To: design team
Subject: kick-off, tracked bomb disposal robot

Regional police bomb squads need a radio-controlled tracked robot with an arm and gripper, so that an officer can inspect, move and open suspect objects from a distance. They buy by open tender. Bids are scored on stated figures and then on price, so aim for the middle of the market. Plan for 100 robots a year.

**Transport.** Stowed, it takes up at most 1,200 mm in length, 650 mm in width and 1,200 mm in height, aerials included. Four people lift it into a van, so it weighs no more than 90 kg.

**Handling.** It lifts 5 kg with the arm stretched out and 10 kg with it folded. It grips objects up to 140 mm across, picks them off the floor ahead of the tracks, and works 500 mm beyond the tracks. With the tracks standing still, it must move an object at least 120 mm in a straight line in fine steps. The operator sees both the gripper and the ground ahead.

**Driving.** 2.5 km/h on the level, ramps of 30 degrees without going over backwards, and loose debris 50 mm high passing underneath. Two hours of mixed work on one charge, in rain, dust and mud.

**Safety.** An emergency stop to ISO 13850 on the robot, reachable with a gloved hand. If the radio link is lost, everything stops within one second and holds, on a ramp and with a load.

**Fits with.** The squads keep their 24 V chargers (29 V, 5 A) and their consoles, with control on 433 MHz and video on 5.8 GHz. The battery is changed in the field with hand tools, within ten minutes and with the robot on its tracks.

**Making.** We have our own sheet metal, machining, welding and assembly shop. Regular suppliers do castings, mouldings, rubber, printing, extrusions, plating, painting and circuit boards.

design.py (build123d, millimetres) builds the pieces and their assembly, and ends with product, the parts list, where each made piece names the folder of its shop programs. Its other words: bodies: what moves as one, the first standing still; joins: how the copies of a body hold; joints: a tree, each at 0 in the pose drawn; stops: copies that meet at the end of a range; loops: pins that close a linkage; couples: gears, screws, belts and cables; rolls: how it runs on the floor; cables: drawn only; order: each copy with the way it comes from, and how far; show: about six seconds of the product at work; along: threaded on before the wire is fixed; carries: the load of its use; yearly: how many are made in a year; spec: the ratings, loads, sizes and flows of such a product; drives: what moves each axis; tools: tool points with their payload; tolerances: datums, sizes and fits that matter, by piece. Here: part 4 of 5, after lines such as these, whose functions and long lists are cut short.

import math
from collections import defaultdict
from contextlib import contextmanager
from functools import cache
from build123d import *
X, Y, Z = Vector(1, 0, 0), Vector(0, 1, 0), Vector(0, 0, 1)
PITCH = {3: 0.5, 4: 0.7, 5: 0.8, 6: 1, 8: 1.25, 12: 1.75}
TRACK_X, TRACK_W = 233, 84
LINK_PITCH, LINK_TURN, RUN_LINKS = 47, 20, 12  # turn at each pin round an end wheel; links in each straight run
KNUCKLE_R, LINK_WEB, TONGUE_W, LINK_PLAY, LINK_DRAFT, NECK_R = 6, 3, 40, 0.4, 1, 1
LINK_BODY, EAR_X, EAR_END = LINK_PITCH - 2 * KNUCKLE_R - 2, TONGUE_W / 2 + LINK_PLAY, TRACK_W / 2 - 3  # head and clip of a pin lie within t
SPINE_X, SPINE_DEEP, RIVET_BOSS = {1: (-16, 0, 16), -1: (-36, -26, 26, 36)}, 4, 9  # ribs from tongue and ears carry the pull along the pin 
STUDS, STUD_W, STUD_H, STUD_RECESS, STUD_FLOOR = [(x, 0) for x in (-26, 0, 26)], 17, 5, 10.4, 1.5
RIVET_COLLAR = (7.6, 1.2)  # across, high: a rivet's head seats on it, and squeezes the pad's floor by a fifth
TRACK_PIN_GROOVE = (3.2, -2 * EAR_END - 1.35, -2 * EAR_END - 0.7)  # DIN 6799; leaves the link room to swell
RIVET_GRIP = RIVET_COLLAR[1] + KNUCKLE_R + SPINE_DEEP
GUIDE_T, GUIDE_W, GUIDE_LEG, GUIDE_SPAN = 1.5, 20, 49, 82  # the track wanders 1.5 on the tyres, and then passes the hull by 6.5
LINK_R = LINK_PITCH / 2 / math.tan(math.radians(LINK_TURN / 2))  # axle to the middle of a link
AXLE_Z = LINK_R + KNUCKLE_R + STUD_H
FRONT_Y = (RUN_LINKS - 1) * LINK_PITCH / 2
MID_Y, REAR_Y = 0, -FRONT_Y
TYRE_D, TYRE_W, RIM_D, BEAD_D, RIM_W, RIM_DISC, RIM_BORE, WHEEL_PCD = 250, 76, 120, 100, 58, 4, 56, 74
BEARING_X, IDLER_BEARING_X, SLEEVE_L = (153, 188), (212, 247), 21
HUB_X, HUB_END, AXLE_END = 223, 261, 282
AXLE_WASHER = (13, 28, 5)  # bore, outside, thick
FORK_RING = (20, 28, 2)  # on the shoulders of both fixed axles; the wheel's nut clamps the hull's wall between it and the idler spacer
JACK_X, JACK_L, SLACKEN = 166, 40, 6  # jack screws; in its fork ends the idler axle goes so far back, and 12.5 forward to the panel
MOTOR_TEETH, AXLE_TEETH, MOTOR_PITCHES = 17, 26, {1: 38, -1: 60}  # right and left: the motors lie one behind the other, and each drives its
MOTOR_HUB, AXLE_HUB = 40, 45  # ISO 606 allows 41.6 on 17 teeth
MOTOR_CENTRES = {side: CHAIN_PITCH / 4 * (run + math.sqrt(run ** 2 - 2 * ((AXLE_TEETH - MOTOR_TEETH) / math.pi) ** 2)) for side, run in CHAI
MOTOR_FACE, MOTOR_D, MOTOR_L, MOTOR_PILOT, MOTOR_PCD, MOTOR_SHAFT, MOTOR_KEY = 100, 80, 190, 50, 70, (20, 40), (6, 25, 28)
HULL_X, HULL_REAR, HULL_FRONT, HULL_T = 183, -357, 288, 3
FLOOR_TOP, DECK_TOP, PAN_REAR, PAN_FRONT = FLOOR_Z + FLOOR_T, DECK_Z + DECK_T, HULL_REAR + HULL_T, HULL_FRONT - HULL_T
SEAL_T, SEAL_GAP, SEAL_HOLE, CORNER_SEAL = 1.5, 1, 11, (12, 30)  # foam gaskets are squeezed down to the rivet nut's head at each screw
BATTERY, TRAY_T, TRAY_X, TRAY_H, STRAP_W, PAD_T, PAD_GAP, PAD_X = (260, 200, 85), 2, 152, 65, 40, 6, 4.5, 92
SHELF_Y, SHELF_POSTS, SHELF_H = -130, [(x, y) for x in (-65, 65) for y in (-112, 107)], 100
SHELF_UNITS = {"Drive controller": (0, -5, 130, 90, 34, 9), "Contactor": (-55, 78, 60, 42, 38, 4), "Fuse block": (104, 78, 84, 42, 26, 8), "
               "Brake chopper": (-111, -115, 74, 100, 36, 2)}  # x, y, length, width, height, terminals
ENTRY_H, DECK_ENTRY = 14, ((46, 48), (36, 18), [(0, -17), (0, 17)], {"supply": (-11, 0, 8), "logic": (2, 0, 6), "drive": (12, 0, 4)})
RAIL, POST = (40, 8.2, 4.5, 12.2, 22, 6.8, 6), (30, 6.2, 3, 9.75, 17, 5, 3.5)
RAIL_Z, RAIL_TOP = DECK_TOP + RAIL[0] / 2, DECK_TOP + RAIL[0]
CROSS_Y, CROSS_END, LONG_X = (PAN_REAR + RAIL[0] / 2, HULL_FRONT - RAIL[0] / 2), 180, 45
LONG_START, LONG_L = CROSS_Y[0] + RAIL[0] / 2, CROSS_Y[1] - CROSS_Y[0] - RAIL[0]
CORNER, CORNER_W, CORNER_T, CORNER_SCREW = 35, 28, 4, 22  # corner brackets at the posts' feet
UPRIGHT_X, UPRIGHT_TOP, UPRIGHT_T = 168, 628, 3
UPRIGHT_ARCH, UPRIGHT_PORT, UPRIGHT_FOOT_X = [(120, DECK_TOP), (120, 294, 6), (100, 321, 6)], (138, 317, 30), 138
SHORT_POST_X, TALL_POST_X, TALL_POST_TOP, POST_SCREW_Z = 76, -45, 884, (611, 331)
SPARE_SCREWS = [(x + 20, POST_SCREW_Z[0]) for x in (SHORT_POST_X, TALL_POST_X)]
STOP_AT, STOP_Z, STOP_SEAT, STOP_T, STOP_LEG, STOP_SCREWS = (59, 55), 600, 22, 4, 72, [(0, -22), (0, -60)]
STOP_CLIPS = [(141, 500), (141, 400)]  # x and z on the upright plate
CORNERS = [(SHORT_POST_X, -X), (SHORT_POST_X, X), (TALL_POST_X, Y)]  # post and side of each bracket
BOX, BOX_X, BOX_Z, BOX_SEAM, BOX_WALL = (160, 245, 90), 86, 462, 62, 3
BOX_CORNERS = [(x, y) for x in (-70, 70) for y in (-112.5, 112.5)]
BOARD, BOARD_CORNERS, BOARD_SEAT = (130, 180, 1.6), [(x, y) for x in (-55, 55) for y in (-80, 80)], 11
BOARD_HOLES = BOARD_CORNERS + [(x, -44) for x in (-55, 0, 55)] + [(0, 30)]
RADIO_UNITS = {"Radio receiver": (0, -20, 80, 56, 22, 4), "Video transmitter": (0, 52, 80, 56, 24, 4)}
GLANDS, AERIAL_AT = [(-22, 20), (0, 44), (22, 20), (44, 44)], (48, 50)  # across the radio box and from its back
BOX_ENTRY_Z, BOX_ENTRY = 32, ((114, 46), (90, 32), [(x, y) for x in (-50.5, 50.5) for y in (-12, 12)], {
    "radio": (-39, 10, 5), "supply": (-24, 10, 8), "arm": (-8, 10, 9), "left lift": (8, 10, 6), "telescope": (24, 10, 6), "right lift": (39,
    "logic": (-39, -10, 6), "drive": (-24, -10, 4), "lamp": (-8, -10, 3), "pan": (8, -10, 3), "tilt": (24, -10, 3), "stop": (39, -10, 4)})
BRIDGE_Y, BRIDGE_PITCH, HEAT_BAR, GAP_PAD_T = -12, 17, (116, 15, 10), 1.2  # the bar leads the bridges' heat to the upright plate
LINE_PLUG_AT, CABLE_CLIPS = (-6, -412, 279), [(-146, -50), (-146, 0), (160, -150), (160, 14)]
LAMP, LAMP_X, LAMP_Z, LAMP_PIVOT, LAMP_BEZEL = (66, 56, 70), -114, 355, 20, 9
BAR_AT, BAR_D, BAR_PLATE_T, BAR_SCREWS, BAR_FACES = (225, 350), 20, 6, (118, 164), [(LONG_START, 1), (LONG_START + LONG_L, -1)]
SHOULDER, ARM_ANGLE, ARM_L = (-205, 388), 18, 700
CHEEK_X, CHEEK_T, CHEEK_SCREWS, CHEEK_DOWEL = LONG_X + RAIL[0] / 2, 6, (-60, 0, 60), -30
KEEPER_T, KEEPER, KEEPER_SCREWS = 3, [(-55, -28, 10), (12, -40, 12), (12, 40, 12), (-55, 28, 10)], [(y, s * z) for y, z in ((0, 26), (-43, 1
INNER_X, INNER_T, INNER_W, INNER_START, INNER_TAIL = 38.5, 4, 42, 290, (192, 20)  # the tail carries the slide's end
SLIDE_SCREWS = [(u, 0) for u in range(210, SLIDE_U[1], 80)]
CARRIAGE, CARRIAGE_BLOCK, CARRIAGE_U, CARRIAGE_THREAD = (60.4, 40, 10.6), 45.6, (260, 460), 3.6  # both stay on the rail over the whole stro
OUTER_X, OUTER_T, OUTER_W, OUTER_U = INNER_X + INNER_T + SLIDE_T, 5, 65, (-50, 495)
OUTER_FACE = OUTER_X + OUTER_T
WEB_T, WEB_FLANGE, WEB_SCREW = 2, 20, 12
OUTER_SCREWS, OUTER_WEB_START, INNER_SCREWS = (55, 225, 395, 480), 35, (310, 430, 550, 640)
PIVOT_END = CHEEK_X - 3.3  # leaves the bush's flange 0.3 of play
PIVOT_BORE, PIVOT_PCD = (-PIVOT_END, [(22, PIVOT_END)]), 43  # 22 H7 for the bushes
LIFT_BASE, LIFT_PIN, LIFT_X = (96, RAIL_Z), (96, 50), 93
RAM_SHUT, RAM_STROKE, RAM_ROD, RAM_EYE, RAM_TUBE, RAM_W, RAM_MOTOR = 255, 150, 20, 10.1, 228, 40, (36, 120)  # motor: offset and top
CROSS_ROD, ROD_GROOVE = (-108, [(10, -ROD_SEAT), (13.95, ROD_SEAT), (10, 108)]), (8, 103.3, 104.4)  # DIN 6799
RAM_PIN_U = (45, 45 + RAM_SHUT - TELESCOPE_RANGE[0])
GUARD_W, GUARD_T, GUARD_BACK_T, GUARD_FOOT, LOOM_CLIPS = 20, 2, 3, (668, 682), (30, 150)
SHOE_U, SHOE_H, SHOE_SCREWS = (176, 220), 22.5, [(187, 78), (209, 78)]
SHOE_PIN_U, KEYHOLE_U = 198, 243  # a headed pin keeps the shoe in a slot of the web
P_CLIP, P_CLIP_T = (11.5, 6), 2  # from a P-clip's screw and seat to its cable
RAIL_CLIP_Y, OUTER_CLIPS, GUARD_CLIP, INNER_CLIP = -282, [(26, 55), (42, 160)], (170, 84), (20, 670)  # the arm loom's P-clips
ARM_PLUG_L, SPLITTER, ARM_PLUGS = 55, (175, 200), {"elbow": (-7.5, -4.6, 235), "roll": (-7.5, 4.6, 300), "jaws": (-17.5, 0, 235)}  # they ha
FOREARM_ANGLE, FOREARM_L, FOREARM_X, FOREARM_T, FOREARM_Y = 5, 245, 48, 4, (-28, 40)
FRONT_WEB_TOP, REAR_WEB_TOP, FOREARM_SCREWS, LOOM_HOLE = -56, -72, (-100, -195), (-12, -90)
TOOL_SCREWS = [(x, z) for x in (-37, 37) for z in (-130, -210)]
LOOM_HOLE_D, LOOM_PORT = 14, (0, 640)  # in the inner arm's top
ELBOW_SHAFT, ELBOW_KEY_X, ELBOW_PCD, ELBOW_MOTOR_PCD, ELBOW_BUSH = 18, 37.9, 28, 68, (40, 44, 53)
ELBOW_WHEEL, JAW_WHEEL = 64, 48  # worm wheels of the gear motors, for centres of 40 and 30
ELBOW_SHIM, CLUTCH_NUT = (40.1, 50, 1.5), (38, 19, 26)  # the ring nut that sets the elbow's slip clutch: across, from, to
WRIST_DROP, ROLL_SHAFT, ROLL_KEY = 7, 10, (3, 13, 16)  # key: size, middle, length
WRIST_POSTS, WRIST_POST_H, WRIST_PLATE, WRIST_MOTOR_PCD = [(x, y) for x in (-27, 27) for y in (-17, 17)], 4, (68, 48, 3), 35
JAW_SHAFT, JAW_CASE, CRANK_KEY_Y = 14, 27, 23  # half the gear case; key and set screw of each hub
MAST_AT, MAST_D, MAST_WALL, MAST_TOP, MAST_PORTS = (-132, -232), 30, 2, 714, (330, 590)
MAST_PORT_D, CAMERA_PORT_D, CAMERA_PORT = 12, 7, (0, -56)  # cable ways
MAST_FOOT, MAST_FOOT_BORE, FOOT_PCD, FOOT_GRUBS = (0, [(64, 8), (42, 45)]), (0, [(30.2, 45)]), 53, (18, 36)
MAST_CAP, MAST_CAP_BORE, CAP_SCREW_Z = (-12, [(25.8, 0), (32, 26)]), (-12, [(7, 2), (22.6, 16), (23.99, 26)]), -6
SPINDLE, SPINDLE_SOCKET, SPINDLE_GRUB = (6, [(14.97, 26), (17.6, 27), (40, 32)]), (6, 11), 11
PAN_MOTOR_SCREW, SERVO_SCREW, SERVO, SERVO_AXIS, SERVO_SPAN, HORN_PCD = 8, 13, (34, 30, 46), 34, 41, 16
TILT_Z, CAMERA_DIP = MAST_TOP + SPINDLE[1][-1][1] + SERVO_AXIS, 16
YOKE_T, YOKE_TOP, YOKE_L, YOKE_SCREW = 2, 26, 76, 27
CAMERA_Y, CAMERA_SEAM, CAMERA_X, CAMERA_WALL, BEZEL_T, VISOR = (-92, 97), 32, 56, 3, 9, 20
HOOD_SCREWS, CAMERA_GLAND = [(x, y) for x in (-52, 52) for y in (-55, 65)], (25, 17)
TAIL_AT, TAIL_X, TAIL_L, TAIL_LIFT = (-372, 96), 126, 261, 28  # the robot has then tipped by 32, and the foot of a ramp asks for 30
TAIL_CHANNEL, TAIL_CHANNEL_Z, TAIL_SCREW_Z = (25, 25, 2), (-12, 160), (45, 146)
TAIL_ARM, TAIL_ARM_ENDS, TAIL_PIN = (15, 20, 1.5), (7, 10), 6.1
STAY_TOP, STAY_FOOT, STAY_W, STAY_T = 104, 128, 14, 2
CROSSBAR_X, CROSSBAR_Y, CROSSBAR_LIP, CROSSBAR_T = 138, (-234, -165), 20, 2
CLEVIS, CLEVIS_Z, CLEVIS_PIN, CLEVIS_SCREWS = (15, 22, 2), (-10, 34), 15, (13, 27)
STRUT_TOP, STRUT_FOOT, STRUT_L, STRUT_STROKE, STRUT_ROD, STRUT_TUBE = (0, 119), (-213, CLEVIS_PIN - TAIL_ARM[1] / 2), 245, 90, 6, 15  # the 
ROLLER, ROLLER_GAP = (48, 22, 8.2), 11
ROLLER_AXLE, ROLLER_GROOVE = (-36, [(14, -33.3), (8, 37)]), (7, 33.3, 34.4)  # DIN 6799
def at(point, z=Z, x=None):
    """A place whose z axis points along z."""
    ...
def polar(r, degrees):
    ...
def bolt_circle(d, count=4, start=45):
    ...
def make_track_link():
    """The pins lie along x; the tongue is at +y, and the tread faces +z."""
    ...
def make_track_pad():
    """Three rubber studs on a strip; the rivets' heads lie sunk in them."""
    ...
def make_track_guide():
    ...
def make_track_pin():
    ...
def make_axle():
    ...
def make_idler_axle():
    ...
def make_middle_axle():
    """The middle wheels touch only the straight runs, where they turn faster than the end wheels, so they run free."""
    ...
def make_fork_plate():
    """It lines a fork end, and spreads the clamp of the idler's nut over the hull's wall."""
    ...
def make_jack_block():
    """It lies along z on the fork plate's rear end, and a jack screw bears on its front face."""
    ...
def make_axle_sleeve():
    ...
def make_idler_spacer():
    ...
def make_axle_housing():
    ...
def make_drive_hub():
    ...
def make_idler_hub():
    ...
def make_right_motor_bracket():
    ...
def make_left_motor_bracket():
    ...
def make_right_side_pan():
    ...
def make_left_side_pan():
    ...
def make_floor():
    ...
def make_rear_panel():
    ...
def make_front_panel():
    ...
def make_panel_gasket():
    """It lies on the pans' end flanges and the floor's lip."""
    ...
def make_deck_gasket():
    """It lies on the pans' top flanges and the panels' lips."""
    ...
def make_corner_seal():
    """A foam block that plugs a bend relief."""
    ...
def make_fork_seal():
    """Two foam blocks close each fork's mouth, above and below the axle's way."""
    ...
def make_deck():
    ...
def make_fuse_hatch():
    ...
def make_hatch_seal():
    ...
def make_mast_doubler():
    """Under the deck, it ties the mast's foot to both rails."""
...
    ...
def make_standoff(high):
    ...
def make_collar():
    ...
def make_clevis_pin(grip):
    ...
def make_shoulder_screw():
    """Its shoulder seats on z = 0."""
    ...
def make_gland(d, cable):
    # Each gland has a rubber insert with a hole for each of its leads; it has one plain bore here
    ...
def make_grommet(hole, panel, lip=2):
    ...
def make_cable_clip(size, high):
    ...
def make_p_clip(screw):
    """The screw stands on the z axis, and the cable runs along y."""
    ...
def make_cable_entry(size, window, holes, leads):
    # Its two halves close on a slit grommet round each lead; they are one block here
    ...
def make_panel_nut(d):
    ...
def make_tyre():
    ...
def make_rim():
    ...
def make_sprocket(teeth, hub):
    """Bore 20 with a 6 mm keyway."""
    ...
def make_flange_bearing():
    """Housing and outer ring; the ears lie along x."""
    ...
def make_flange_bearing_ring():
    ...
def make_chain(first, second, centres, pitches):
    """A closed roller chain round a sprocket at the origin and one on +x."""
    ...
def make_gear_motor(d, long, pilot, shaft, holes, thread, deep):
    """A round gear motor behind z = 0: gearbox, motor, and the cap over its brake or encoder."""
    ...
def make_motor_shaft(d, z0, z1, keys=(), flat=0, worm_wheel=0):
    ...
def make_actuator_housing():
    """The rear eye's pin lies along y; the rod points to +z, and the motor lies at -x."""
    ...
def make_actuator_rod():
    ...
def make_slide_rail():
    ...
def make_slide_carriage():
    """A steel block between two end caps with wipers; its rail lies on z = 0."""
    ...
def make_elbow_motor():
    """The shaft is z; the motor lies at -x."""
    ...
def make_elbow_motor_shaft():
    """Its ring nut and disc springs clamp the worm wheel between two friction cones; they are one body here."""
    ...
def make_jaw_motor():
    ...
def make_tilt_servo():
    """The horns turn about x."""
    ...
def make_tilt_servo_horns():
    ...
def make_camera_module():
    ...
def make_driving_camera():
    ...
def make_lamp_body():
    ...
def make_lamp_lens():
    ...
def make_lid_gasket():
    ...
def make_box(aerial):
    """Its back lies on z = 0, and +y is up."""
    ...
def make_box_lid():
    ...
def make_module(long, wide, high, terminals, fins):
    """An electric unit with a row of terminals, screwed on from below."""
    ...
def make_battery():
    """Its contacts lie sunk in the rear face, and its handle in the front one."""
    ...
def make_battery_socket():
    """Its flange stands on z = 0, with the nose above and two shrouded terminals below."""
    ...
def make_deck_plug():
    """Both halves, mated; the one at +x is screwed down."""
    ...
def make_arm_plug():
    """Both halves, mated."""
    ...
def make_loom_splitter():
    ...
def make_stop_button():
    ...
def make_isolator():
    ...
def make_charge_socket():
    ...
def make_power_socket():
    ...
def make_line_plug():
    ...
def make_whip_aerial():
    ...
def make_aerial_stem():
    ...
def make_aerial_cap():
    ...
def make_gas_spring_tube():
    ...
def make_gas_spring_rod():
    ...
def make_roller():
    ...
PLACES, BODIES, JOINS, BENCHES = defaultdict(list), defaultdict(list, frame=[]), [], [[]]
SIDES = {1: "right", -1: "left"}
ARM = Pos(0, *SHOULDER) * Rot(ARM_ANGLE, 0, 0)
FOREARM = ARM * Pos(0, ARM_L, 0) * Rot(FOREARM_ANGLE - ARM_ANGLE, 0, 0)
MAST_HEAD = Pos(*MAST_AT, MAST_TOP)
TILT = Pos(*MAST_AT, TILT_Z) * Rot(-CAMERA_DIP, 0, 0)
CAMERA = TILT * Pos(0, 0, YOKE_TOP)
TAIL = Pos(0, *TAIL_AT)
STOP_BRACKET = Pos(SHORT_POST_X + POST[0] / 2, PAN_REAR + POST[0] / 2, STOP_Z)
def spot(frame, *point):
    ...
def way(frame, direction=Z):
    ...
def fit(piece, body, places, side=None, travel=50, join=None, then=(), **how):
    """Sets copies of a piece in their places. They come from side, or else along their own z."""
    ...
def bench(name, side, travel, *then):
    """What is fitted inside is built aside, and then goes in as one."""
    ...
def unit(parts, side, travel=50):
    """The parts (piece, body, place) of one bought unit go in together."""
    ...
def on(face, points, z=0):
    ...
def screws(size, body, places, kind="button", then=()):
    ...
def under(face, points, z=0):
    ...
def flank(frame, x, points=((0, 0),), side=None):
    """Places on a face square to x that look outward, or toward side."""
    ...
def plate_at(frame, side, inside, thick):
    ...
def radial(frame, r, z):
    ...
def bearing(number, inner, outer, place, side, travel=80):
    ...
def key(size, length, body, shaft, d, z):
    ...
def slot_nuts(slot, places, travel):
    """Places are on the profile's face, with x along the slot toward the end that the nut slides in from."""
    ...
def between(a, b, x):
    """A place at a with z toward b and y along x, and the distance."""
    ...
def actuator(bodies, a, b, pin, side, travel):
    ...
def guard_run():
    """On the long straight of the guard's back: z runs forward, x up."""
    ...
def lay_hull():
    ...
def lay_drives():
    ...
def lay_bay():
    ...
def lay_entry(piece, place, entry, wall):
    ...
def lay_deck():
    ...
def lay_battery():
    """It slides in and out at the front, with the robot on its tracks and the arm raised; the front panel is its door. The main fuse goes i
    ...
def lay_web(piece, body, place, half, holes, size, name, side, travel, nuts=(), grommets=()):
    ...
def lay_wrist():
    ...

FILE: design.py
def lay_arm():
    elbow = FOREARM * at((0, 0, 0), X, Y + Z)

    def inner_side(s):
        with bench(f"{SIDES[s]} inner side", X * s, 40):
            plate = fit("Inner arm plate", "inner arm", plate_at(ARM, s, INNER_X, INNER_T))
            face = flank(ARM, s * (INNER_X + INNER_T))[0]
            fit("Elbow bush", "inner arm", face * Pos(ARM_L, 0), join=(plate, "press"))  # bushes are sold oversize, and drawn as fitted
            unit([("Slide rail", "inner arm", face), *[("Slide carriage", "upper arm", face * Pos(u, 0)) for u in CARRIAGE_U]], X * s)
            screws("M4x10", "inner arm", flank(ARM, s * INNER_X, SLIDE_SCREWS, -s))

    def forearm_side(s):
        fit("Forearm plate", "forearm", plate_at(FOREARM, s, FOREARM_X, FOREARM_T), X * s)
        screws("M4x8", "forearm", flank(FOREARM, s * (FOREARM_X + FOREARM_T), forearm_screws()))
        screws("M5x12", "forearm", flank(FOREARM, s * (FOREARM_X + FOREARM_T), block_screws()))

    with bench("arm", Z, 400):
        inner_side(1)
        with bench("elbow motor", -X, 110):
            unit([("Elbow motor", "inner arm", ARM * at((0, ARM_L, 0), X)), ("Elbow motor shaft", "forearm", elbow)], Z)
            for s in SIDES:
                key(6, 20, "forearm", elbow, ELBOW_SHAFT, s * ELBOW_KEY_X)
        with bench("telescope actuator", -X, 130):
            actuator(("upper arm", "inner arm"), *[spot(ARM, 0, u, 0) for u in RAM_PIN_U], X, Z, 50)
            for piece, spacer, body, u in (("Rear ram pin", "Long spacer", "upper arm", RAM_PIN_U[0]), ("Front ram pin", "Short spacer", "inner arm", RAM_PIN_U[1])):
                fit(piece, body, ARM * at((0, u, 0), X), travel=90)
                for s in SIDES:
                    fit(spacer, body, flank(ARM, s * RAM_ROD / 2, [(u, 0)]), travel=60)
        inner_side(-1)
        lay_web("Inner top web", "inner arm", ARM * Pos(0, 0, INNER_W), INNER_X, INNER_SCREWS, 4, "inner top web", way(ARM), 30, [(0, u) for u in GUARD_FOOT] + [INNER_CLIP], [LOOM_PORT])
        lay_web("Inner bottom web", "inner arm", ARM * Pos(0, 0, -INNER_W) * Rot(0, 180, 0), INNER_X, INNER_SCREWS, 4, "inner bottom web", -way(ARM), 30)
        for s in SIDES:  # the hubs centre the motor in the bushes before it is screwed fast
            hub = FOREARM * at((0, 0, 0), X * s, Y + Z)
            with bench(f"{SIDES[s]} elbow hub", X * s, 30):
                hub_copy = fit("Elbow hub", "forearm", hub)
                fit("Dowel 6x14", "forearm", on(hub, bolt_circle(ELBOW_PCD, 2, 90), FOREARM_X + FOREARM_T - 14), travel=15, join=(hub_copy, "press"))
        for s in SIDES:
            screws("M6x14", "inner arm", flank(ARM, s * (INNER_X + INNER_T), [(ARM_L + u, w) for u, w in bolt_circle(ELBOW_MOTOR_PCD)]))
            screws("M4x8", "inner arm", flank(ARM, s * (INNER_X + INNER_T), web_screws(INNER_SCREWS, INNER_W)))

        fit("Outer arm plate", "upper arm", plate_at(ARM, 1, OUTER_X, OUTER_T), X)
        fit("Pivot tube", "upper arm", ARM * at((0, 0, 0), X), -X, 130)
        for s, name in ((1, "outer top web"), (-1, "outer bottom web")):
            lay_web("Outer arm web", "upper arm", ARM * Pos(0, 0, s * OUTER_W) * Rot(0, 90 - 90 * s, 0), OUTER_X, OUTER_SCREWS, 5, name, way(ARM, Z * s), 40, OUTER_CLIPS * (s > 0))
        fit("Outer arm plate", "upper arm", plate_at(ARM, -1, OUTER_X, OUTER_T), -X)
        for s in SIDES:
            screws("M5x16", "upper arm", flank(ARM, s * OUTER_FACE, bolt_circle(PIVOT_PCD)))
            screws("M5x10", "upper arm", flank(ARM, s * OUTER_FACE, web_screws(OUTER_SCREWS, OUTER_W)))
            screws("M3x8", "upper arm", flank(ARM, s * OUTER_FACE, carriage_screws()), "cap")  # the left ones last, with the arm run in and out; shim foil under them is left out
            fit("Shoulder bush", "upper arm", flank(ARM, s * PIVOT_END), join=("Pivot tube-1", "press"))
        with bench("cable guard", way(ARM, Y), KEYHOLE_U - SHOE_PIN_U, way(ARM) * 60):
            back = fit("Guard back", "inner arm", ARM)
            for s in SIDES:  # TIG stitch welds
                fit("Guard side", "inner arm", plate_at(ARM, s, GUARD_W / 2, GUARD_T), X * s, join=(back, "weld"))
            fit("Loom clip", "inner arm", flank(guard_run(), -GUARD_BACK_T / 2, [(0, z) for z in LOOM_CLIPS]), travel=25, join=(back, "glue"))
            fit("Loom splitter", "inner arm", guard_run(), -way(ARM), 30, join=(back, "glue"))
            for place in ARM_PLUGS.values():
                fit("Arm plug", "inner arm", guard_run() * Pos(*place), -way(ARM), 30)
            clip = ARM * at((-GUARD_W / 2 - GUARD_T, *GUARD_CLIP), -X, -Z)
            fit("P clip M4", "inner arm", clip)
            screws("M4x10", "inner arm", clip * Pos(0, 0, P_CLIP_T))
            fit("Lock nut M4", "inner arm", under(clip, [(0, 0)], -GUARD_T), travel=8)
            with bench("guard shoe", -way(ARM), 50):
                fit("Guard shoe", "inner arm", ARM * at((-GUARD_W / 2, 0, 0), X))
                head = ARM * at((0, SHOE_PIN_U, OUTER_W - WEB_T - 0.4), -Z, Y)
                fit("Clevis pin 6x25", "inner arm", head)
                fit("E clip 5", "inner arm", head * Pos(0, 0, -25.92), way(ARM, -Y), 10)
            screws("M4x30", "inner arm", flank(ARM, -GUARD_W / 2 - GUARD_T, SHOE_SCREWS))
            fit("Lock nut M4", "inner arm", flank(ARM, GUARD_W / 2 + GUARD_T, SHOE_SCREWS))
        screws("M4x8", "inner arm", on(ARM, [(0, u) for u in GUARD_FOOT], INNER_W + GUARD_BACK_T))
        for body, clips, w in (("upper arm", OUTER_CLIPS, OUTER_W), ("inner arm", [INNER_CLIP], INNER_W)):
            fit("P clip M4", body, on(ARM, clips, w), travel=15)
            screws("M4x6", body, on(ARM, clips, w + P_CLIP_T))

        for s in SIDES:
            for k in (2, 1):
                fit("Elbow shim", "forearm", flank(ARM, s * (FOREARM_X - k * ELBOW_SHIM[2]), [(ARM_L, 0)]))
        with bench("forearm", X, 120):
            with bench("wrist", Z, 50):
                lay_wrist()
            front = FOREARM * at((0, FOREARM_Y[1], 0), Y, -X)
            lay_web("Forearm front web", "forearm", front, FOREARM_X, FOREARM_SCREWS, 4, "forearm front web", way(front), 60, TOOL_SCREWS, [(-LOOM_HOLE[0], LOOM_HOLE[1])])
            screws("M4x6", "forearm", on(front, TOOL_SCREWS))
            lay_web("Forearm rear web", "forearm", FOREARM * at((0, FOREARM_Y[0], 0), -Y), FOREARM_X, FOREARM_SCREWS, 4, "forearm rear web", way(FOREARM, -Y), 60)
            forearm_side(1)
        forearm_side(-1)
        for s in SIDES:
            screws("M5x16", "forearm", flank(FOREARM, s * (FOREARM_X + FOREARM_T), hub_screws()))

    shoulder = Pos(0, *SHOULDER)
    fit("Shoulder shaft", "frame", shoulder * at((0, 0, 0), X), travel=160)
    for s in SIDES:
        fit("Shaft keeper", "frame", plate_at(shoulder, s, CHEEK_X + CHEEK_T, KEEPER_T), X * s)
        screws("M5x8", "frame", flank(shoulder, s * (CHEEK_X + CHEEK_T + KEEPER_T), KEEPER_SCREWS))
        screws("M6x14", "frame", flank(shoulder, s * (CHEEK_X + CHEEK_T + KEEPER_T)))
    rods = (("frame", Pos(0, *LIFT_BASE), CHEEK_X), ("upper arm", ARM * Pos(0, *LIFT_PIN), OUTER_FACE))
    fit("Cross rod", "upper arm", ARM * at((0, *LIFT_PIN), X), travel=190)
    for body, rod, x in rods:
        for s in SIDES:
            collar = rod * at((s * x, 0, 0), X * s, Z)
            fit("Collar", body, collar)
            screws("M6x5", body, radial(collar, CROSS_ROD[1][1][0] / 2 + 5, 6), "set")
    for s, name in SIDES.items():
        actuator((f"{name} actuator", f"{name} actuator rod"), *[spot(rod, s * LIFT_X, 0, 0) for _, rod, _ in rods], X, X * s, 45)
        for body, rod, _ in rods:
            fit("E clip 8", body, rod * at((s * (ROD_GROOVE[1] + 0.05), 0, 0), X * s, -Z), way(rod), 12)


def box_place(side):
    return at((side * BOX_X, PAN_REAR - UPRIGHT_T, BOX_Z), -Y)


def post_foot(x, out):
    return Vector(x, PAN_REAR + POST[0] / 2, RAIL_TOP) + out * (POST[0] / 2)


def lay_boxes():
    plate = at((0, PAN_REAR, 0), -Y)
    with bench("upright", -Y, 60):
        upright = fit("Upright plate", "frame", plate)
        screws("M4x6", "frame", on(plate, SPARE_SCREWS, UPRIGHT_T))
        for piece, x in (("Short post", SHORT_POST_X), ("Tall post", TALL_POST_X)):
            with bench(piece.lower(), Y, 40):
                fit(piece, "frame", Pos(x, PAN_REAR + POST[0] / 2, RAIL_TOP))
                slot_nuts(6, [at((x, PAN_REAR, z), -Y, -Z) for z in POST_SCREW_Z], 330)
                slot_nuts(6, [at(post_foot(x, out) + Z * CORNER_SCREW, out, -Z) for post, out in CORNERS if post == x], 40)
            fit("Large washer M6", "frame", on(plate, [(x, POST_SCREW_Z[0])], UPRIGHT_T))
            screws("M6x12", "frame", on(plate, [(x, POST_SCREW_Z[0])], UPRIGHT_T + 1.6))
            screws("M6x12", "frame", on(plate, [(x, POST_SCREW_Z[1])], UPRIGHT_T))
        slot_nuts(6, [STOP_BRACKET * at((0, *p), X, Z) for p in STOP_SCREWS[::-1]], 100)
        with bench("stop", X, 50):
            fit("Stop bracket", "frame", STOP_BRACKET)
            fit("Stop button", "frame", on(STOP_BRACKET, [STOP_AT]), travel=60)
            fit("Panel nut M22", "frame", under(STOP_BRACKET, [STOP_AT], -STOP_T))
        screws("M6x12", "frame", flank(STOP_BRACKET, STOP_T, STOP_SCREWS))
        fit("Cable clip", "frame", under(plate, STOP_CLIPS), join=(upright, "glue"))
        for s in SIDES:
            box = box_place(s)
            fit("Control box" if s > 0 else "Radio box", "frame", box)
            screws("M4x10", "frame", under(box, BOX_CORNERS, -UPRIGHT_T))
            if s > 0:
                lay_entry("Box cable entry", box * at((0, 2 - BOX[1] / 2, BOX_ENTRY_Z), -Y), BOX_ENTRY, BOX_WALL)
                bar = fit("Heat bar", "frame", box * Pos(0, BRIDGE_Y), travel=70, join=(upright, "glue"))  # thermal epoxy, which also seals its window
                JOINS.append([bar, "Control box-1", "glue"])
                fit("Gap pad", "frame", box * Pos(0, BRIDGE_Y, HEAT_BAR[2]), travel=70, join=(bar, "glue"))
                fit("Control board", "frame", box * Pos(0, 0, BOARD_SEAT), travel=70)
                screws("M3x8", "frame", on(box, BOARD_HOLES, BOARD_SEAT + BOARD[2]))
            else:
                fit("Gland M16", "frame", [box * at((x, 2 - BOX[1] / 2, deep), -Y) for x, deep in GLANDS], travel=15)
                aerial = box * at((AERIAL_AT[0], BOX[1] / 2 - 2, AERIAL_AT[1]), Y)
                fit("Sealing ring 6", "frame", aerial)
                unit([(piece, "frame", aerial * Pos(0, 0, 1)) for piece in ("Aerial stem", "Aerial cap")], Z)
                fit("Nut M6", "frame", under(aerial, [(0, 0)], -BOX_WALL), travel=12)
                with bench("radio", -Y, 70):
                    fit("Radio plate", "frame", box * Pos(0, 0, BOARD_SEAT))
                    for piece, size in RADIO_UNITS.items():
                        fit(piece, "frame", box * Pos(*size[:2], BOARD_SEAT + 2))
                    screws("M4x8", "frame", under(box, unit_screws(RADIO_UNITS), BOARD_SEAT))
                screws("M3x8", "frame", on(box, BOARD_CORNERS, BOARD_SEAT + 2))
            unit([("Box lid", "frame", box), ("Lid gasket", "frame", box)], -Y)
            screws("M4x25", "frame", on(box, BOX_CORNERS, BOX[2] - 10), "cap")
        fit("Whip aerial", "frame", Pos(TALL_POST_X, PAN_REAR + POST[0] / 2, TALL_POST_TOP))
    feet = [(s * UPRIGHT_FOOT_X, RAIL_Z) for s in SIDES]
    fit("Large washer M6", "frame", on(plate, feet, UPRIGHT_T))
    screws("M6x16", "frame", on(plate, feet, UPRIGHT_T + 1.6))
    for x, out in CORNERS:
        foot, to_slot = post_foot(x, out), Y * (abs(out.X) * (RAIL[0] - POST[0]) / 2)
        if out.X:
            slot_nuts(8, [at(foot + to_slot + out * CORNER_SCREW)], HULL_X)
        fit("Corner bracket", "frame", at(foot + to_slot / 2, Z, out), Y, 20)
        screws("M6x14", "frame", at(foot + to_slot + out * CORNER_SCREW + Z * CORNER_T))
        screws("M6x12", "frame", at(foot + out * CORNER_T + Z * CORNER_SCREW, out))

    fit("Line plug", "frame", Pos(*LINE_PLUG_AT), -Y)
    fit("Lamp bracket", "frame", Pos(LAMP_X, CROSS_Y[1], RAIL_TOP))
    screws("M6x12", "frame", Pos(LAMP_X, CROSS_Y[1], RAIL_TOP + 2))
    lamp = Pos(LAMP_X, CROSS_Y[1] - 6, LAMP_Z)
    unit([("Lamp body", "frame", lamp), ("Lamp lens", "frame", lamp)], Z)
    for s in SIDES:
        screws("M5x10", "frame", flank(lamp, s * (LAMP[0] / 2 + 2), [(6, -LAMP_PIVOT)]))


def lay_mast():
    with bench("mast", Z, 60):
        with bench("camera head", Z, 50):
            cap, face = fit("Mast cap", "frame", MAST_HEAD), MAST_HEAD * Pos(0, 0, MAST_CAP[0])
            unit([("Pan motor", "frame", face), ("Pan motor shaft", "pan head", face)], -Z)
            screws("M3x20", "frame", on(MAST_HEAD, [(0, -PAN_MOTOR_SCREW), (0, PAN_MOTOR_SCREW)], MAST_CAP_BORE[1][0][1]))
            for k in (0, 1):
                inner, outer = bearing(6802, "pan head", "frame", MAST_HEAD * Pos(0, 0, MAST_CAP_BORE[1][1][1] + k * BEARING[6802][3]), Z)
                JOINS.extend([[inner, "Pan spindle-1", "glue"], [outer, cap, "press"]])  # the spindle slides in, with retaining compound
            with bench("pan head", Z, 40):
                fit("Pan spindle", "pan head", MAST_HEAD)
                unit([("Tilt servo", "pan head", Pos(*MAST_AT, TILT_Z)), ("Tilt servo horns", "camera", TILT)], Z)
                screws("M3x10", "pan head", under(MAST_HEAD, [(-SERVO_SCREW, 0), (SERVO_SCREW, 0)], SPINDLE[1][1][1]), "sunk")
            screws("M4x5", "pan head", radial(MAST_HEAD, 7.4, SPINDLE_GRUB), "set")
            with bench("camera", way(TILT), 60):
                body = fit("Camera body", "camera", CAMERA)
                fit("Camera pane", "camera", CAMERA * at((0, CAMERA_Y[1] - 4, 0), -Y), travel=20, join=(body, "glue"))
                gland = CAMERA * at((CAMERA_GLAND[0], CAMERA_Y[0] + 6, CAMERA_GLAND[1]), -Y)
                fit("Breather", "camera", gland)
                fit("Panel nut M12", "camera", under(gland, [(0, 0)], -4), travel=10)
                fit("Camera grommet", "camera", under(CAMERA, [CAMERA_PORT]))
                fit("Camera module", "camera", CAMERA * Pos(0, 0, CAMERA_WALL), travel=90)
                fit("Tilt yoke", "camera", TILT, -way(TILT))
                screws("M4x12", "camera", under(CAMERA, [(0, -YOKE_SCREW), (0, YOKE_SCREW)], -YOKE_T))
                fit("Camera hood", "camera", CAMERA, travel=60)  # on a bead of non-setting sealant, which is left out
                fit("Tapping screw", "camera", under(CAMERA, HOOD_SCREWS, CAMERA_SEAM - CAMERA_WALL))
            for s in SIDES:
                screws("M3x5", "camera", flank(TILT, s * (SERVO_SPAN / 2 + YOKE_T), bolt_circle(HORN_PCD, 2, 0)))
        tube = fit("Mast", "frame", Pos(*MAST_AT, DECK_TOP), -Z, 110)
        fit("Cable bush", "frame", [at((MAST_AT[0], MAST_AT[1] - MAST_D / 2, z), -Y) for z in MAST_PORTS], join=(tube, "press"))  # it snaps in by barbs that are left out
        for s in SIDES:
            screws("M4x8", "frame", flank(MAST_HEAD, s * MAST_D / 2, [(0, CAP_SCREW_Z)]))
    screws("M6x6", "frame", [radial(Pos(*MAST_AT, DECK_TOP) * Rot(0, 0, 180), MAST_D / 2 + 6, z) for z in FOOT_GRUBS], "set")


def lay_tail():
    def pin(body, x, point, grip):
        head = TAIL * at((x + grip / 2, *point), X, Y)
        fit(f"Clevis pin 6x{grip}", body, head, travel=grip + 8)
        fit("E clip 5", body, head * Pos(0, 0, -grip - 0.92), -Y, 10)

    back = HULL_REAR - TAIL_AT[0]
    with bench("tail", -Y, 60):
        bar = fit("Tail crossbar", "tail", TAIL * Pos(0, 0, -TAIL_ARM[1] / 2))
        fit("Tail arm", "tail", [TAIL * at((s * TAIL_X, 0, 0), -Y) for s in SIDES], Z, join=(bar, "weld"))  # MIG fillets
        foot = TAIL * at((0, STRUT_FOOT[0], -TAIL_ARM[1] / 2), Y, -X)
        fit("Clinch nut M4", "tail", [foot * at((0, -CROSSBAR_T, z), -Y) for z in CLEVIS_SCREWS], travel=25, join=(bar, "press"))
        fit("Strut clevis", "tail", foot, Z)
        screws("M4x6", "tail", [foot * at((0, CLEVIS[2], z), Y) for z in CLEVIS_SCREWS])
        for s, name in SIDES.items():
            x = s * TAIL_X
            fit("Tail channel", "frame", TAIL * at((x, back, 0), Z, -X), Y)
            pin("frame", x, (0, 0), TAIL_CHANNEL[0])
            for inside in (TAIL_ARM[0] / 2 + 0.5, -TAIL_ARM[0] / 2 - 0.5 - STAY_T):
                fit("Tail stay", f"{name} stays", TAIL * at((x + inside, 0, STAY_TOP), X, Vector(0, -STAY_FOOT, -STAY_TOP)), -Y, 25)
            pin("frame", x, (0, STAY_TOP), TAIL_CHANNEL[0])
            pin(f"{name} stays", x, (-STAY_FOOT, 0), TAIL_ARM[0] + 2 * STAY_T + 1)
            axle = TAIL * at((x, -TAIL_L, 0), X * -s)
            with bench(f"{name} roller axle", X * s, 60):
                fit("Roller axle", "tail", axle)
                fit("Roller", f"{name} outer roller", axle * Pos(0, 0, -ROLLER_GAP - ROLLER[1]), travel=80)
                fit("Roller spacer", "tail", axle * Pos(0, 0, 0.3 - ROLLER_GAP), travel=60)
            fit("Roller spacer", "tail", axle * Pos(0, 0, ROLLER_GAP - 3.3))
            fit("Roller", f"{name} inner roller", axle * Pos(0, 0, ROLLER_GAP))
            fit("E clip 7", "tail", axle * Pos(0, 0, ROLLER_GROOVE[1] + 0.1), -Y, 30)
        top = TAIL * at((0, back, STRUT_TOP[1]), Z, -X)
        with bench("gas spring", Z, 40):
            strut, length = between(spot(TAIL, 0, *STRUT_TOP), spot(TAIL, 0, *STRUT_FOOT), X)
            unit([("Gas spring tube", "gas spring", strut), ("Gas spring sleeve", "gas spring", strut * Pos(0, 0, 62)), ("Gas spring rod", "gas spring rod", strut * Pos(0, 0, length - STRUT_L))], Z)
            fit("Strut clevis", "frame", top, Y)
            pin("frame", 0, STRUT_TOP, CLEVIS[0])
        pin("tail", 0, STRUT_FOOT, CLEVIS[0])
    screws("M5x10", "frame", [TAIL * at((s * TAIL_X, back - TAIL_CHANNEL[2], z), -Y) for s in SIDES for z in TAIL_SCREW_Z])
    screws("M4x8", "frame", [top * at((0, CLEVIS[2], z), Y) for z in CLEVIS_SCREWS])


def track_links(side):
    """Each link's place, forward along the top run and on round the loop."""
    pin, heading, places = Vector(side * TRACK_X, REAR_Y - LINK_PITCH / 2, AXLE_Z + LINK_R), 0, []
    for turn in 2 * ([0] * (RUN_LINKS - 1) + [LINK_TURN] * (180 // LINK_TURN)):
        step = Vector(0, *polar(LINK_PITCH, heading))
        places.append(Pos(pin + step / 2) * Rot(heading, 0, 0) * Rot(0, 0, 180))
        pin, heading = pin + step, heading - turn
    return places


def lay_tracks():
    for s, name in SIDES.items():
        for y, body in ((REAR_Y, f"{name} rear axle"), (MID_Y, f"{name} middle wheel"), (FRONT_Y, f"{name} idler")):
            axle, out = at((0, y, AXLE_Z), X * s, Z), X * s
            if y != REAR_Y:
                fit("Idler spacer", "frame", axle, travel=110)
                with bench(body, out, 80):
                    hub = fit("Idler hub", body, axle)
                    for x in IDLER_BEARING_X:
                        JOINS.append([bearing(6204, "frame", body, axle * Pos(0, 0, x), out)[1], hub, "press"])
                        if x == IDLER_BEARING_X[0]:
                            fit("Axle sleeve", "frame", axle * Pos(0, 0, x + BEARING[6204][3]))
                    fit("Bore circlip 47", body, axle * Pos(0, 0, HUB_END))
            else:
                fit("Drive hub", body, axle, travel=70)
            holder = body if y == REAR_Y else "frame"
            fit("Axle washer", holder, axle * Pos(0, 0, HUB_END))
            fit("Lock nut M12", holder, axle * Pos(0, 0, HUB_END + AXLE_WASHER[2]))
            wheel = axle * Pos(0, 0, TRACK_X)
            unit([("Rim", body, wheel), ("Tyre", body, wheel)], out, 100)
            screws("M6x12", body, on(wheel, bolt_circle(WHEEL_PCD), RIM_DISC / 2))
        for k, link in enumerate(track_links(s)):
            with bench(f"{name} link {k + 1}", way(link), 70):
                plate = fit("Track link", "frame", link)
                fit("Track pad", "frame", link * Pos(0, 0, KNUCKLE_R), travel=15, join=(plate, "glue"))
                if k % 2 == 0:
                    fit("Track guide", "frame", link * Pos(0, 0, -SPINE_DEEP), -way(link), 15)
                fit(f"Rivet 4x{RIVET_GRIP + GUIDE_T * (k % 2 == 0):g}", "frame", on(link, STUDS, KNUCKLE_R + RIVET_COLLAR[1]), travel=20)
        for link in track_links(s):
            head = link * at((-s * EAR_END, -LINK_PITCH / 2, 0), X * -s, -Z)
            fit("Track pin", "frame", head, travel=95)
            fit("E clip 3.2", "frame", head * Pos(0, 0, TRACK_PIN_GROOVE[1] + 0.02), way(link), 12)


def lay_lifting_bars():
    """Two people a side lift the robot by them. They go on last, as the tracks' upper links come in from above."""
    for s in SIDES:
        for y, look in BAR_FACES:
            then = (Z * 60, X * (s * 250)) if look > 0 else ()  # at the rear, over the track and in below the stop or the camera
            fit("Lifting bar plate", "frame", at((0, y + look * BAR_PLATE_T * (look == s), 0), Y * -s, X * s), Y * look, 30, then=then)
            screws("M6x16", "frame", [at((s * x, y + look * BAR_PLATE_T, RAIL_Z), Y * look) for x in BAR_SCREWS], then=then)
        fit("Lifting bar", "frame", at((s * BAR_AT[0], LONG_START + BAR_PLATE_T, BAR_AT[1]), Y), X * s, 60)
        screws("M8x20", "frame", [at((s * BAR_AT[0], y, BAR_AT[1]), Y * -look) for y, look in BAR_FACES])


# Screws in metal that have no lock nut go in with medium-strength threadlocker. All ball bearings are sealed (2RS).
for stage in (lay_hull, lay_drives, lay_bay, lay_deck, lay_battery, lay_arm, lay_boxes, lay_mast, lay_tail, lay_tracks, lay_lifting_bars):
    stage()


def copies(piece, shape):
    return [place * shape for place in PLACES[piece]]


if __name__ == "__main__":
    assembly = Compound(children=[
        *copies("Floor", make_floor()),  # Floor
        *copies("Right side pan", make_right_side_pan()),  # Right side pan
        *copies("Left side pan", make_left_side_pan()),  # Left side pan
        *copies("Axle housing", make_axle_housing()),  # Axle housing
        *copies("Axle", make_axle()),  # Axle
        *copies("Axle sleeve", make_axle_sleeve()),  # Axle sleeve
        *copies("Right motor bracket", make_right_motor_bracket()),  # Right motor bracket
        *copies("Left motor bracket", make_left_motor_bracket()),  # Left motor bracket
        *copies("Power shelf", make_power_shelf()),  # Power shelf
        *copies("Idler axle", make_idler_axle()),  # Idler axle
        *copies("Middle axle", make_middle_axle()),  # Middle axle
        *copies("Fork plate", make_fork_plate()),  # Fork plate
        *copies("Jack block", make_jack_block()),  # Jack block
        *copies("Fork seal", make_fork_seal()),  # Fork seal
        *copies("Front panel", make_front_panel()),  # Front panel
        *copies("Rear panel", make_rear_panel()),  # Rear panel
        *copies("Panel gasket", make_panel_gasket()),  # Panel gasket
        *copies("Deck gasket", make_deck_gasket()),  # Deck gasket
        *copies("Corner seal", make_corner_seal()),  # Corner seal
        *copies("Long rail", make_long_rail()),  # Long rail
        *copies("Cross rail", make_cross_rail()),  # Cross rail
        *copies("Deck", make_deck()),  # Deck
        *copies("Mast doubler", make_mast_doubler()),  # Mast doubler
        *copies("Cheek", make_cheek()),  # Cheek
        *copies("Mast foot", make_mast_foot()),  # Mast foot
        *copies("Hatch seal", make_hatch_seal()),  # Hatch seal
        *copies("Fuse hatch", make_fuse_hatch()),  # Fuse hatch
        *copies("Inner arm plate", make_inner_arm_plate()),  # Inner arm plate
        *copies("Rear ram pin", make_rear_ram_pin()),  # Rear ram pin
        *copies("Front ram pin", make_front_ram_pin()),  # Front ram pin
        *copies("Inner top web", make_inner_top_web()),  # Inner top web
        *copies("Inner bottom web", make_inner_bottom_web()),  # Inner bottom web
        *copies("Outer arm plate", make_outer_arm_plate()),  # Outer arm plate
        *copies("Pivot tube", make_pivot_tube()),  # Pivot tube
        *copies("Outer arm web", make_outer_arm_web()),  # Outer arm web
        *copies("Guard back", make_guard_back()),  # Guard back
        *copies("Guard side", make_guard_side()),  # Guard side
        *copies("Guard shoe", make_guard_shoe()),  # Guard shoe
        *copies("Elbow hub", make_elbow_hub()),  # Elbow hub
        *copies("Wrist block", make_wrist_block()),  # Wrist block
        *copies("Wrist sleeve", make_wrist_sleeve()),  # Wrist sleeve
        *copies("Palm", make_palm()),  # Palm
        *copies("Palm plate", make_palm_plate()),  # Palm plate
        *copies("Wrist shaft", make_wrist_shaft()),  # Wrist shaft
        *copies("Finger", make_finger()),  # Finger
        *copies("Jaw link", make_jaw_link()),  # Jaw link
        *copies("Jaw", make_jaw()),  # Jaw
        *copies("Jaw pad", make_jaw_pad()),  # Jaw pad
        *copies("Crank hub", make_crank_hub()),  # Crank hub
        *copies("Driving crank", make_driving_crank()),  # Driving crank
        *copies("Crank post", make_crank_post()),  # Crank post
        *copies("Driven crank", make_driven_crank()),  # Driven crank
        *copies("Crank bridge", make_crank_bridge()),  # Crank bridge
        *copies("Bearing retainer", make_bearing_retainer()),  # Bearing retainer
        *copies("Wrist motor plate", make_wrist_motor_plate()),  # Wrist motor plate
        *copies("Forearm front web", make_forearm_front_web()),  # Forearm front web
        *copies("Forearm rear web", make_forearm_rear_web()),  # Forearm rear web
        *copies("Forearm plate", make_forearm_plate()),  # Forearm plate
        *copies("Shoulder shaft", make_shoulder_shaft()),  # Shoulder shaft
        *copies("Shaft keeper", make_shaft_keeper()),  # Shaft keeper
        *copies("Cross rod", make_cross_rod()),  # Cross rod
        *copies("Upright plate", make_upright_plate()),  # Upright plate
        *copies("Short post", make_short_post()),  # Short post
        *copies("Tall post", make_tall_post()),  # Tall post
        *copies("Stop bracket", make_stop_bracket()),  # Stop bracket
        *copies("Control board", make_control_board()),  # Control board
        *copies("Heat bar", make_heat_bar()),  # Heat bar
        *copies("Gap pad", make_gap_pad()),  # Gap pad
        *copies("Radio plate", make_radio_plate()),  # Radio plate
        *copies("Lamp bracket", make_lamp_bracket()),  # Lamp bracket
        *copies("Mast cap", make_mast_cap()),  # Mast cap
        *copies("Pan spindle", make_pan_spindle()),  # Pan spindle
        *copies("Camera body", make_camera_body()),  # Camera body
        *copies("Camera pane", make_camera_pane()),  # Camera pane
        *copies("Tilt yoke", make_tilt_yoke()),  # Tilt yoke
        *copies("Camera hood", make_camera_hood()),  # Camera hood
        *copies("Mast", make_mast()),  # Mast
        *copies("Tail crossbar", make_tail_crossbar()),  # Tail crossbar
        *copies("Tail arm", make_tail_arm()),  # Tail arm
        *copies("Strut clevis", make_strut_clevis()),  # Strut clevis
        *copies("Tail channel", make_tail_channel()),  # Tail channel
        *copies("Tail stay", make_tail_stay()),  # Tail stay
        *copies("Roller axle", make_roller_axle()),  # Roller axle
        *copies("Drive hub", make_drive_hub()),  # Drive hub
        *copies("Idler spacer", make_idler_spacer()),  # Idler spacer
        *copies("Idler hub", make_idler_hub()),  # Idler hub
        *copies("Track link", make_track_link()),  # Track link
        *copies("Track pad", make_track_pad()),  # Track pad
        *copies("Track guide", make_track_guide()),  # Track guide
        *copies("Track pin", make_track_pin()),  # Track pin
        *copies("Lifting bar plate", make_lifting_bar_plate()),  # Lifting bar plate
        *copies("Lifting bar", make_lifting_bar()),  # Lifting bar

        *copies("Battery tray", make_battery_tray()),  # Battery tray
        *copies("Battery strap", make_battery_strap()),  # Battery strap
        *copies("Battery pad", make_battery_pad()),  # Battery pad
        *copies("Tyre", make_tyre()),  # Tyre
        *copies("Rim", make_rim()),  # Rim
        *copies("Drive motor", make_gear_motor(MOTOR_D, MOTOR_L, MOTOR_PILOT, MOTOR_SHAFT[0], bolt_circle(MOTOR_PCD), 6, 14)),  # Drive motor
        *copies("Drive motor shaft", make_motor_shaft(MOTOR_SHAFT[0], -0.3 * MOTOR_L, MOTOR_SHAFT[1], [MOTOR_KEY])),  # Drive motor shaft
        *copies("Motor sprocket", make_sprocket(MOTOR_TEETH, MOTOR_HUB)),  # Motor sprocket
        *copies("Axle sprocket", make_sprocket(AXLE_TEETH, AXLE_HUB)),  # Axle sprocket
        *copies("Right motor chain", make_chain(MOTOR_TEETH, AXLE_TEETH, MOTOR_CENTRES[1], MOTOR_PITCHES[1])),  # Right motor chain
        *copies("Left motor chain", make_chain(MOTOR_TEETH, AXLE_TEETH, MOTOR_CENTRES[-1], MOTOR_PITCHES[-1])),  # Left motor chain
        *copies("Flange bearing", make_flange_bearing()),  # Flange bearing
        *copies("Flange bearing ring", make_flange_bearing_ring()),  # Flange bearing ring
        *copies("Actuator housing", make_actuator_housing()),  # Actuator housing
        *copies("Actuator rod", make_actuator_rod()),  # Actuator rod
        *copies("Slide rail", make_slide_rail()),  # Slide rail
        *copies("Slide carriage", make_slide_carriage()),  # Slide carriage
        *copies("Elbow motor", make_elbow_motor()),  # Elbow motor
        *copies("Elbow motor shaft", make_elbow_motor_shaft()),  # Elbow motor shaft
        *copies("Roll motor", make_gear_motor(42, 140, 22, ROLL_SHAFT, bolt_circle(WRIST_MOTOR_PCD), 4, 7)),  # Roll motor
        *copies("Roll motor shaft", make_motor_shaft(ROLL_SHAFT, -36, 24, [ROLL_KEY])),  # Roll motor shaft
        *copies("Jaw motor", make_jaw_motor()),  # Jaw motor
        *copies("Jaw motor shaft", make_motor_shaft(JAW_SHAFT, -30.5, 30.5, [(5, s * CRANK_KEY_Y, 20) for s in SIDES], worm_wheel=JAW_WHEEL)),  # Jaw motor shaft
        *copies("Pan motor", make_gear_motor(25, 72, 6.9, SPINDLE_SOCKET[0], bolt_circle(2 * PAN_MOTOR_SCREW, 2, 90), 3, 7)),  # Pan motor
        *copies("Pan motor shaft", make_motor_shaft(SPINDLE_SOCKET[0], -21, 27, flat=2.4)),  # Pan motor shaft
        *copies("Tilt servo", make_tilt_servo()),  # Tilt servo
        *copies("Tilt servo horns", make_tilt_servo_horns()),  # Tilt servo horns
        *copies("Camera module", make_camera_module()),  # Camera module
        *copies("Driving camera", make_driving_camera()),  # Driving camera
        *copies("Lamp body", make_lamp_body()),  # Lamp body
        *copies("Lamp lens", make_lamp_lens()),  # Lamp lens
        *copies("Control box", make_box(False)),  # Control box
        *copies("Radio box", make_box(True)),  # Radio box
        *copies("Box lid", make_box_lid()),  # Box lid
        *copies("Lid gasket", make_lid_gasket()),  # Lid gasket
        *copies("Battery", make_battery()),  # Battery
        *copies("Battery socket", make_battery_socket()),  # Battery socket
        *copies("Deck plug", make_deck_plug()),  # Deck plug
        *copies("Drive controller", make_module(*SHELF_UNITS["Drive controller"][2:], 11)),  # Drive controller
        *copies("Contactor", make_module(*SHELF_UNITS["Contactor"][2:], 0)),  # Contactor
        *copies("Fuse block", make_module(*SHELF_UNITS["Fuse block"][2:], 0)),  # Fuse block
        *copies("Converter", make_module(*SHELF_UNITS["Converter"][2:], 6)),  # Converter
        *copies("Brake chopper", make_module(*SHELF_UNITS["Brake chopper"][2:], 6)),  # Brake chopper
        *copies("Radio receiver", make_module(*RADIO_UNITS["Radio receiver"][2:], 0)),  # Radio receiver
        *copies("Video transmitter", make_module(*RADIO_UNITS["Video transmitter"][2:], 7)),  # Video transmitter
        *copies("Stop button", make_stop_button()),  # Stop button
        *copies("Isolator", make_isolator()),  # Isolator
        *copies("Charge socket", make_charge_socket()),  # Charge socket
        *copies("Power socket", make_power_socket()),  # Power socket
        *copies("Line plug", make_line_plug()),  # Line plug
        *copies("Arm plug", make_arm_plug()),  # Arm plug
        *copies("Loom splitter", make_loom_splitter()),  # Loom splitter
        *copies("Whip aerial", make_whip_aerial()),  # Whip aerial
        *copies("Aerial stem", make_aerial_stem()),  # Aerial stem
        *copies("Aerial cap", make_aerial_cap()),  # Aerial cap
        *copies("Gas spring tube", make_gas_spring_tube()),  # Gas spring tube
        *copies("Gas spring sleeve", make_ring(STRUT_TUBE, STRUT_TUBE + 2, 42)),  # Gas spring sleeve
        *copies("Gas spring rod", make_gas_spring_rod()),  # Gas spring rod
        *copies("Roller", make_roller()),  # Roller
        *copies("Shoulder bush", make_flanged_bush(16, 22, 28, 16, 3)),  # Shoulder bush
        *copies("Elbow bush", make_flanged_bush(*ELBOW_BUSH, 16, 2)),  # Elbow bush
        *copies("Axle seal", make_ring(25, 40, 7)),  # Axle seal
        *copies("Bore circlip 47", make_circlip(41, 49.5, 1.75, 8)),  # Bore circlip 47
        *copies("Shaft circlip 20", make_circlip(19, 23.2, 1.2, 3.6)),  # Shaft circlip 20
        *copies("Slot nut 8", make_slot_nut(8)),  # Slot nut 8
        *copies("Slot nut 6", make_slot_nut(6)),  # Slot nut 6
        *copies("Corner bracket", make_corner_bracket()),  # Corner bracket
        *copies("Sealing ring 4", make_ring(4.2, 8, SEAL_GAP)),  # Sealing ring 4
        *copies("Sealing ring 6", make_ring(6.2, 10, 1)),  # Sealing ring 6
        *copies("Elbow shim", make_ring(*ELBOW_SHIM)),  # Elbow shim
        *copies("Fork ring", make_ring(*FORK_RING)),  # Fork ring
        *copies("Thrust washer", make_ring(6.1, 12, 0.3)),  # Thrust washer
        *copies("Loom clip", make_cable_clip(19, 13)),  # Loom clip
        *copies("Camera grommet", make_grommet(CAMERA_PORT_D, CAMERA_WALL, 1)),  # Camera grommet
        *copies("Shelf standoff", make_standoff(SHELF_H)),  # Shelf standoff
        *copies("Tray standoff", make_standoff(TRAY_H)),  # Tray standoff
        *copies("Wrist spacer", make_ring(4.3, 8, WRIST_POST_H)),  # Wrist spacer
        *copies("Long spacer", make_ring(10.2, 14, OUTER_X - RAM_ROD / 2)),  # Long spacer
        *copies("Short spacer", make_ring(10.2, 14, INNER_X - RAM_ROD / 2)),  # Short spacer
        *copies("Roller spacer", make_ring(8.2, 14, 3)),  # Roller spacer
        *copies("Collar", make_collar()),  # Collar
        *copies("Shoulder screw", make_shoulder_screw()),  # Shoulder screw
        *copies("Cable bush", make_flanged_bush(10, MAST_PORT_D, 14, 5, 1)),  # Cable bush
        *copies("Arm grommet", make_grommet(LOOM_HOLE_D, WEB_T)),  # Arm grommet
        *copies("Cable clip", make_cable_clip(20, 9)),  # Cable clip
        *copies("P clip M4", make_p_clip(4)),  # P clip M4
        *copies("P clip M6", make_p_clip(6)),  # P clip M6
        *copies("Box cable entry", make_cable_entry(*BOX_ENTRY)),  # Box cable entry
        *copies("Deck cable entry", make_cable_entry(*DECK_ENTRY)),  # Deck cable entry
        *copies("Gland M16", make_gland(16, 9)),  # Gland M16
        *copies("Breather", make_gland(12, 2)),  # Breather
        *copies("Tapping screw", make_screw("TAPPING", 2.9, 9.5)),  # Tapping screw
        *copies("Axle washer", make_ring(*AXLE_WASHER)),  # Axle washer
        *copies("Large washer M6", make_ring(6.4, 18, 1.6)),  # Large washer M6
        *copies("Washer M6", make_ring(6.4, 12, 1.6)),  # Washer M6
        *copies("Panel nut M12", make_panel_nut(12)),  # Panel nut M12
        *copies("Panel nut M16", make_panel_nut(16)),  # Panel nut M16
        *copies("Panel nut M22", make_panel_nut(22)),  # Panel nut M22
        *copies("Bearing 6204 inner ring", make_ring(*BEARING[6204][:2], BEARING[6204][3])),  # Bearing 6204 inner ring
        *copies("Bearing 6204 outer ring", make_ring(*BEARING[6204][1:])),  # Bearing 6204 outer ring
        *copies("Bearing 6004 inner ring", make_ring(*BEARING[6004][:2], BEARING[6004][3])),  # Bearing 6004 inner ring
        *copies("Bearing 6004 outer ring", make_ring(*BEARING[6004][1:])),  # Bearing 6004 outer ring
        *copies("Bearing 6802 inner ring", make_ring(*BEARING[6802][:2], BEARING[6802][3])),  # Bearing 6802 inner ring
        *copies("Bearing 6802 outer ring", make_ring(*BEARING[6802][1:])),  # Bearing 6802 outer ring
        *copies("Key 6x28", make_key(6, 28)),  # Key 6x28
        *copies("Key 6x36", make_key(6, 36)),  # Key 6x36
        *copies("Key 6x20", make_square_key(6, 20)),  # Key 6x20
        *copies("Key 5x14", make_square_key(5, 14)),  # Key 5x14
        *copies("Key 3x16", make_key(3, 16)),  # Key 3x16
        *copies("Dowel 4x10", make_dowel(4, 10)),  # Dowel 4x10
        *copies("Dowel 6x14", make_dowel(6, 14)),  # Dowel 6x14
        *copies("Dowel 8x32", make_dowel(8, 32)),  # Dowel 8x32
        *copies("Clevis pin 6x15", make_clevis_pin(15)),  # Clevis pin 6x15
        *copies("Clevis pin 6x20", make_clevis_pin(20)),  # Clevis pin 6x20
        *copies("Clevis pin 6x25", make_clevis_pin(25)),  # Clevis pin 6x25
        *copies("E clip 3.2", make_e_clip(3.2)),  # E clip 3.2
        *copies("E clip 5", make_e_clip(5)),  # E clip 5
        *copies("E clip 7", make_e_clip(7)),  # E clip 7
        *copies("E clip 8", make_e_clip(8)),  # E clip 8
        *copies("Clinch nut M4", make_clinch_nut(4)),  # Clinch nut M4
        *copies("Clinch nut M5", make_clinch_nut(5)),  # Clinch nut M5
        *copies("Clinch nut M6", make_clinch_nut(6)),  # Clinch nut M6
        *copies("Rivet nut M4", make_rivet_nut(4)),  # Rivet nut M4
        *copies("Rivet nut M5", make_rivet_nut(5)),  # Rivet nut M5
        *copies("Rivet 4x11.2", make_rivet(RIVET_GRIP)),  # Rivet 4x11.2
        *copies("Rivet 4x12.7", make_rivet(RIVET_GRIP + GUIDE_T)),  # Rivet 4x12.7
        *copies("Nut M5", make_nut("ISO4032", 5)),  # Nut M5
        *copies("Nut M6", make_nut("ISO4032", 6)),  # Nut M6
        *copies("Lock nut M4", make_nut("ISO10511", 4)),  # Lock nut M4
        *copies("Lock nut M5", make_nut("ISO10511", 5)),  # Lock nut M5
        *copies("Lock nut M6", make_nut("ISO10511", 6)),  # Lock nut M6
        *copies("Lock nut M12", make_nut("ISO10511", 12)),  # Lock nut M12
        *copies("Button screw M3x5", make_screw("ISO7380", 3, 5)),  # Button screw M3x5
        *copies("Button screw M3x6", make_screw("ISO7380", 3, 6)),  # Button screw M3x6
        *copies("Button screw M3x8", make_screw("ISO7380", 3, 8)),  # Button screw M3x8
        *copies("Button screw M3x10", make_screw("ISO7380", 3, 10)),  # Button screw M3x10
        *copies("Button screw M3x20", make_screw("ISO7380", 3, 20)),  # Button screw M3x20
        *copies("Button screw M4x6", make_screw("ISO7380", 4, 6)),  # Button screw M4x6
        *copies("Button screw M4x8", make_screw("ISO7380", 4, 8)),  # Button screw M4x8
        *copies("Button screw M4x10", make_screw("ISO7380", 4, 10)),  # Button screw M4x10
        *copies("Button screw M4x12", make_screw("ISO7380", 4, 12)),  # Button screw M4x12
        *copies("Button screw M4x16", make_screw("ISO7380", 4, 16)),  # Button screw M4x16
        *copies("Button screw M4x30", make_screw("ISO7380", 4, 30)),  # Button screw M4x30
        *copies("Button screw M5x8", make_screw("ISO7380", 5, 8)),  # Button screw M5x8
        *copies("Button screw M5x10", make_screw("ISO7380", 5, 10)),  # Button screw M5x10
        *copies("Button screw M5x12", make_screw("ISO7380", 5, 12)),  # Button screw M5x12
        *copies("Button screw M5x14", make_screw("ISO7380", 5, 14)),  # Button screw M5x14
        *copies("Button screw M5x16", make_screw("ISO7380", 5, 16)),  # Button screw M5x16
        *copies("Button screw M6x12", make_screw("ISO7380", 6, 12)),  # Button screw M6x12
        *copies("Button screw M6x14", make_screw("ISO7380", 6, 14)),  # Button screw M6x14
        *copies("Button screw M6x16", make_screw("ISO7380", 6, 16)),  # Button screw M6x16
        *copies("Button screw M6x20", make_screw("ISO7380", 6, 20)),  # Button screw M6x20
        *copies("Button screw M6x30", make_screw("ISO7380", 6, 30)),  # Button screw M6x30
        *copies("Button screw M8x20", make_screw("ISO7380", 8, 20)),  # Button screw M8x20
        *copies("Cap screw M3x8", make_screw("ISO4762", 3, 8)),  # Cap screw M3x8
        *copies("Cap screw M4x20", make_screw("ISO4762", 4, 20)),  # Cap screw M4x20
        *copies("Cap screw M4x25", make_screw("ISO4762", 4, 25)),  # Cap screw M4x25
        *copies("Cap screw M6x16", make_screw("ISO4762", 6, 16)),  # Cap screw M6x16
        *copies("Hexagon bolt M6x16", make_screw("ISO4017", 6, 16)),  # Hexagon bolt M6x16
        *copies("Countersunk screw M3x10", make_screw("ISO10642", 3, 10)),  # Countersunk screw M3x10
        *copies("Set screw M4x5", make_screw("ISO4026", 4, 5)),  # Set screw M4x5
        *copies("Set screw M5x5", make_screw("ISO4026", 5, 5)),  # Set screw M5x5
        *copies("Set screw M6x5", make_screw("ISO4026", 6, 5)),  # Set screw M6x5
        *copies("Set screw M6x6", make_screw("ISO4026", 6, 6)),  # Set screw M6x6
        *copies("Set screw M6x10", make_screw("ISO4026", 6, 10)),  # Set screw M6x10
        *copies("Set screw M8x40", make_screw("ISO4026", 8, JACK_L)),  # Set screw M8x40
    ])


# ---------------------------------------------------------------- parts list

def made(material, finish, *names):
    return {name: {"folder": name.lower().replace(" ", "_"), "material": material, "finish": finish} for name in names}


def standard(name, finish="stainless steel"):
    return {"bought": name, "finish": finish}


def bought(name, material, finish, grams, threads=None, **more):
    return {"bought": name, "material": material, "finish": finish, "grams": grams, **({"threads": threads} if threads else {}), **more}


def tapped(d, points, z0, z1, plane=Plane.XY, pitch=None, male=False):
    return [{"male": male, "d": d, "pitch": pitch or PITCH[d], "from": list(plane.from_local_coords((*p, z0))), "to": list(plane.from_local_coords((*p, z1)))} for p in points]


def tapped_twice(d, points, face, deep, plane=Plane.XY):
    return tapped(d, points, face, face - deep, plane) + tapped(d, points, -face, deep - face, plane)
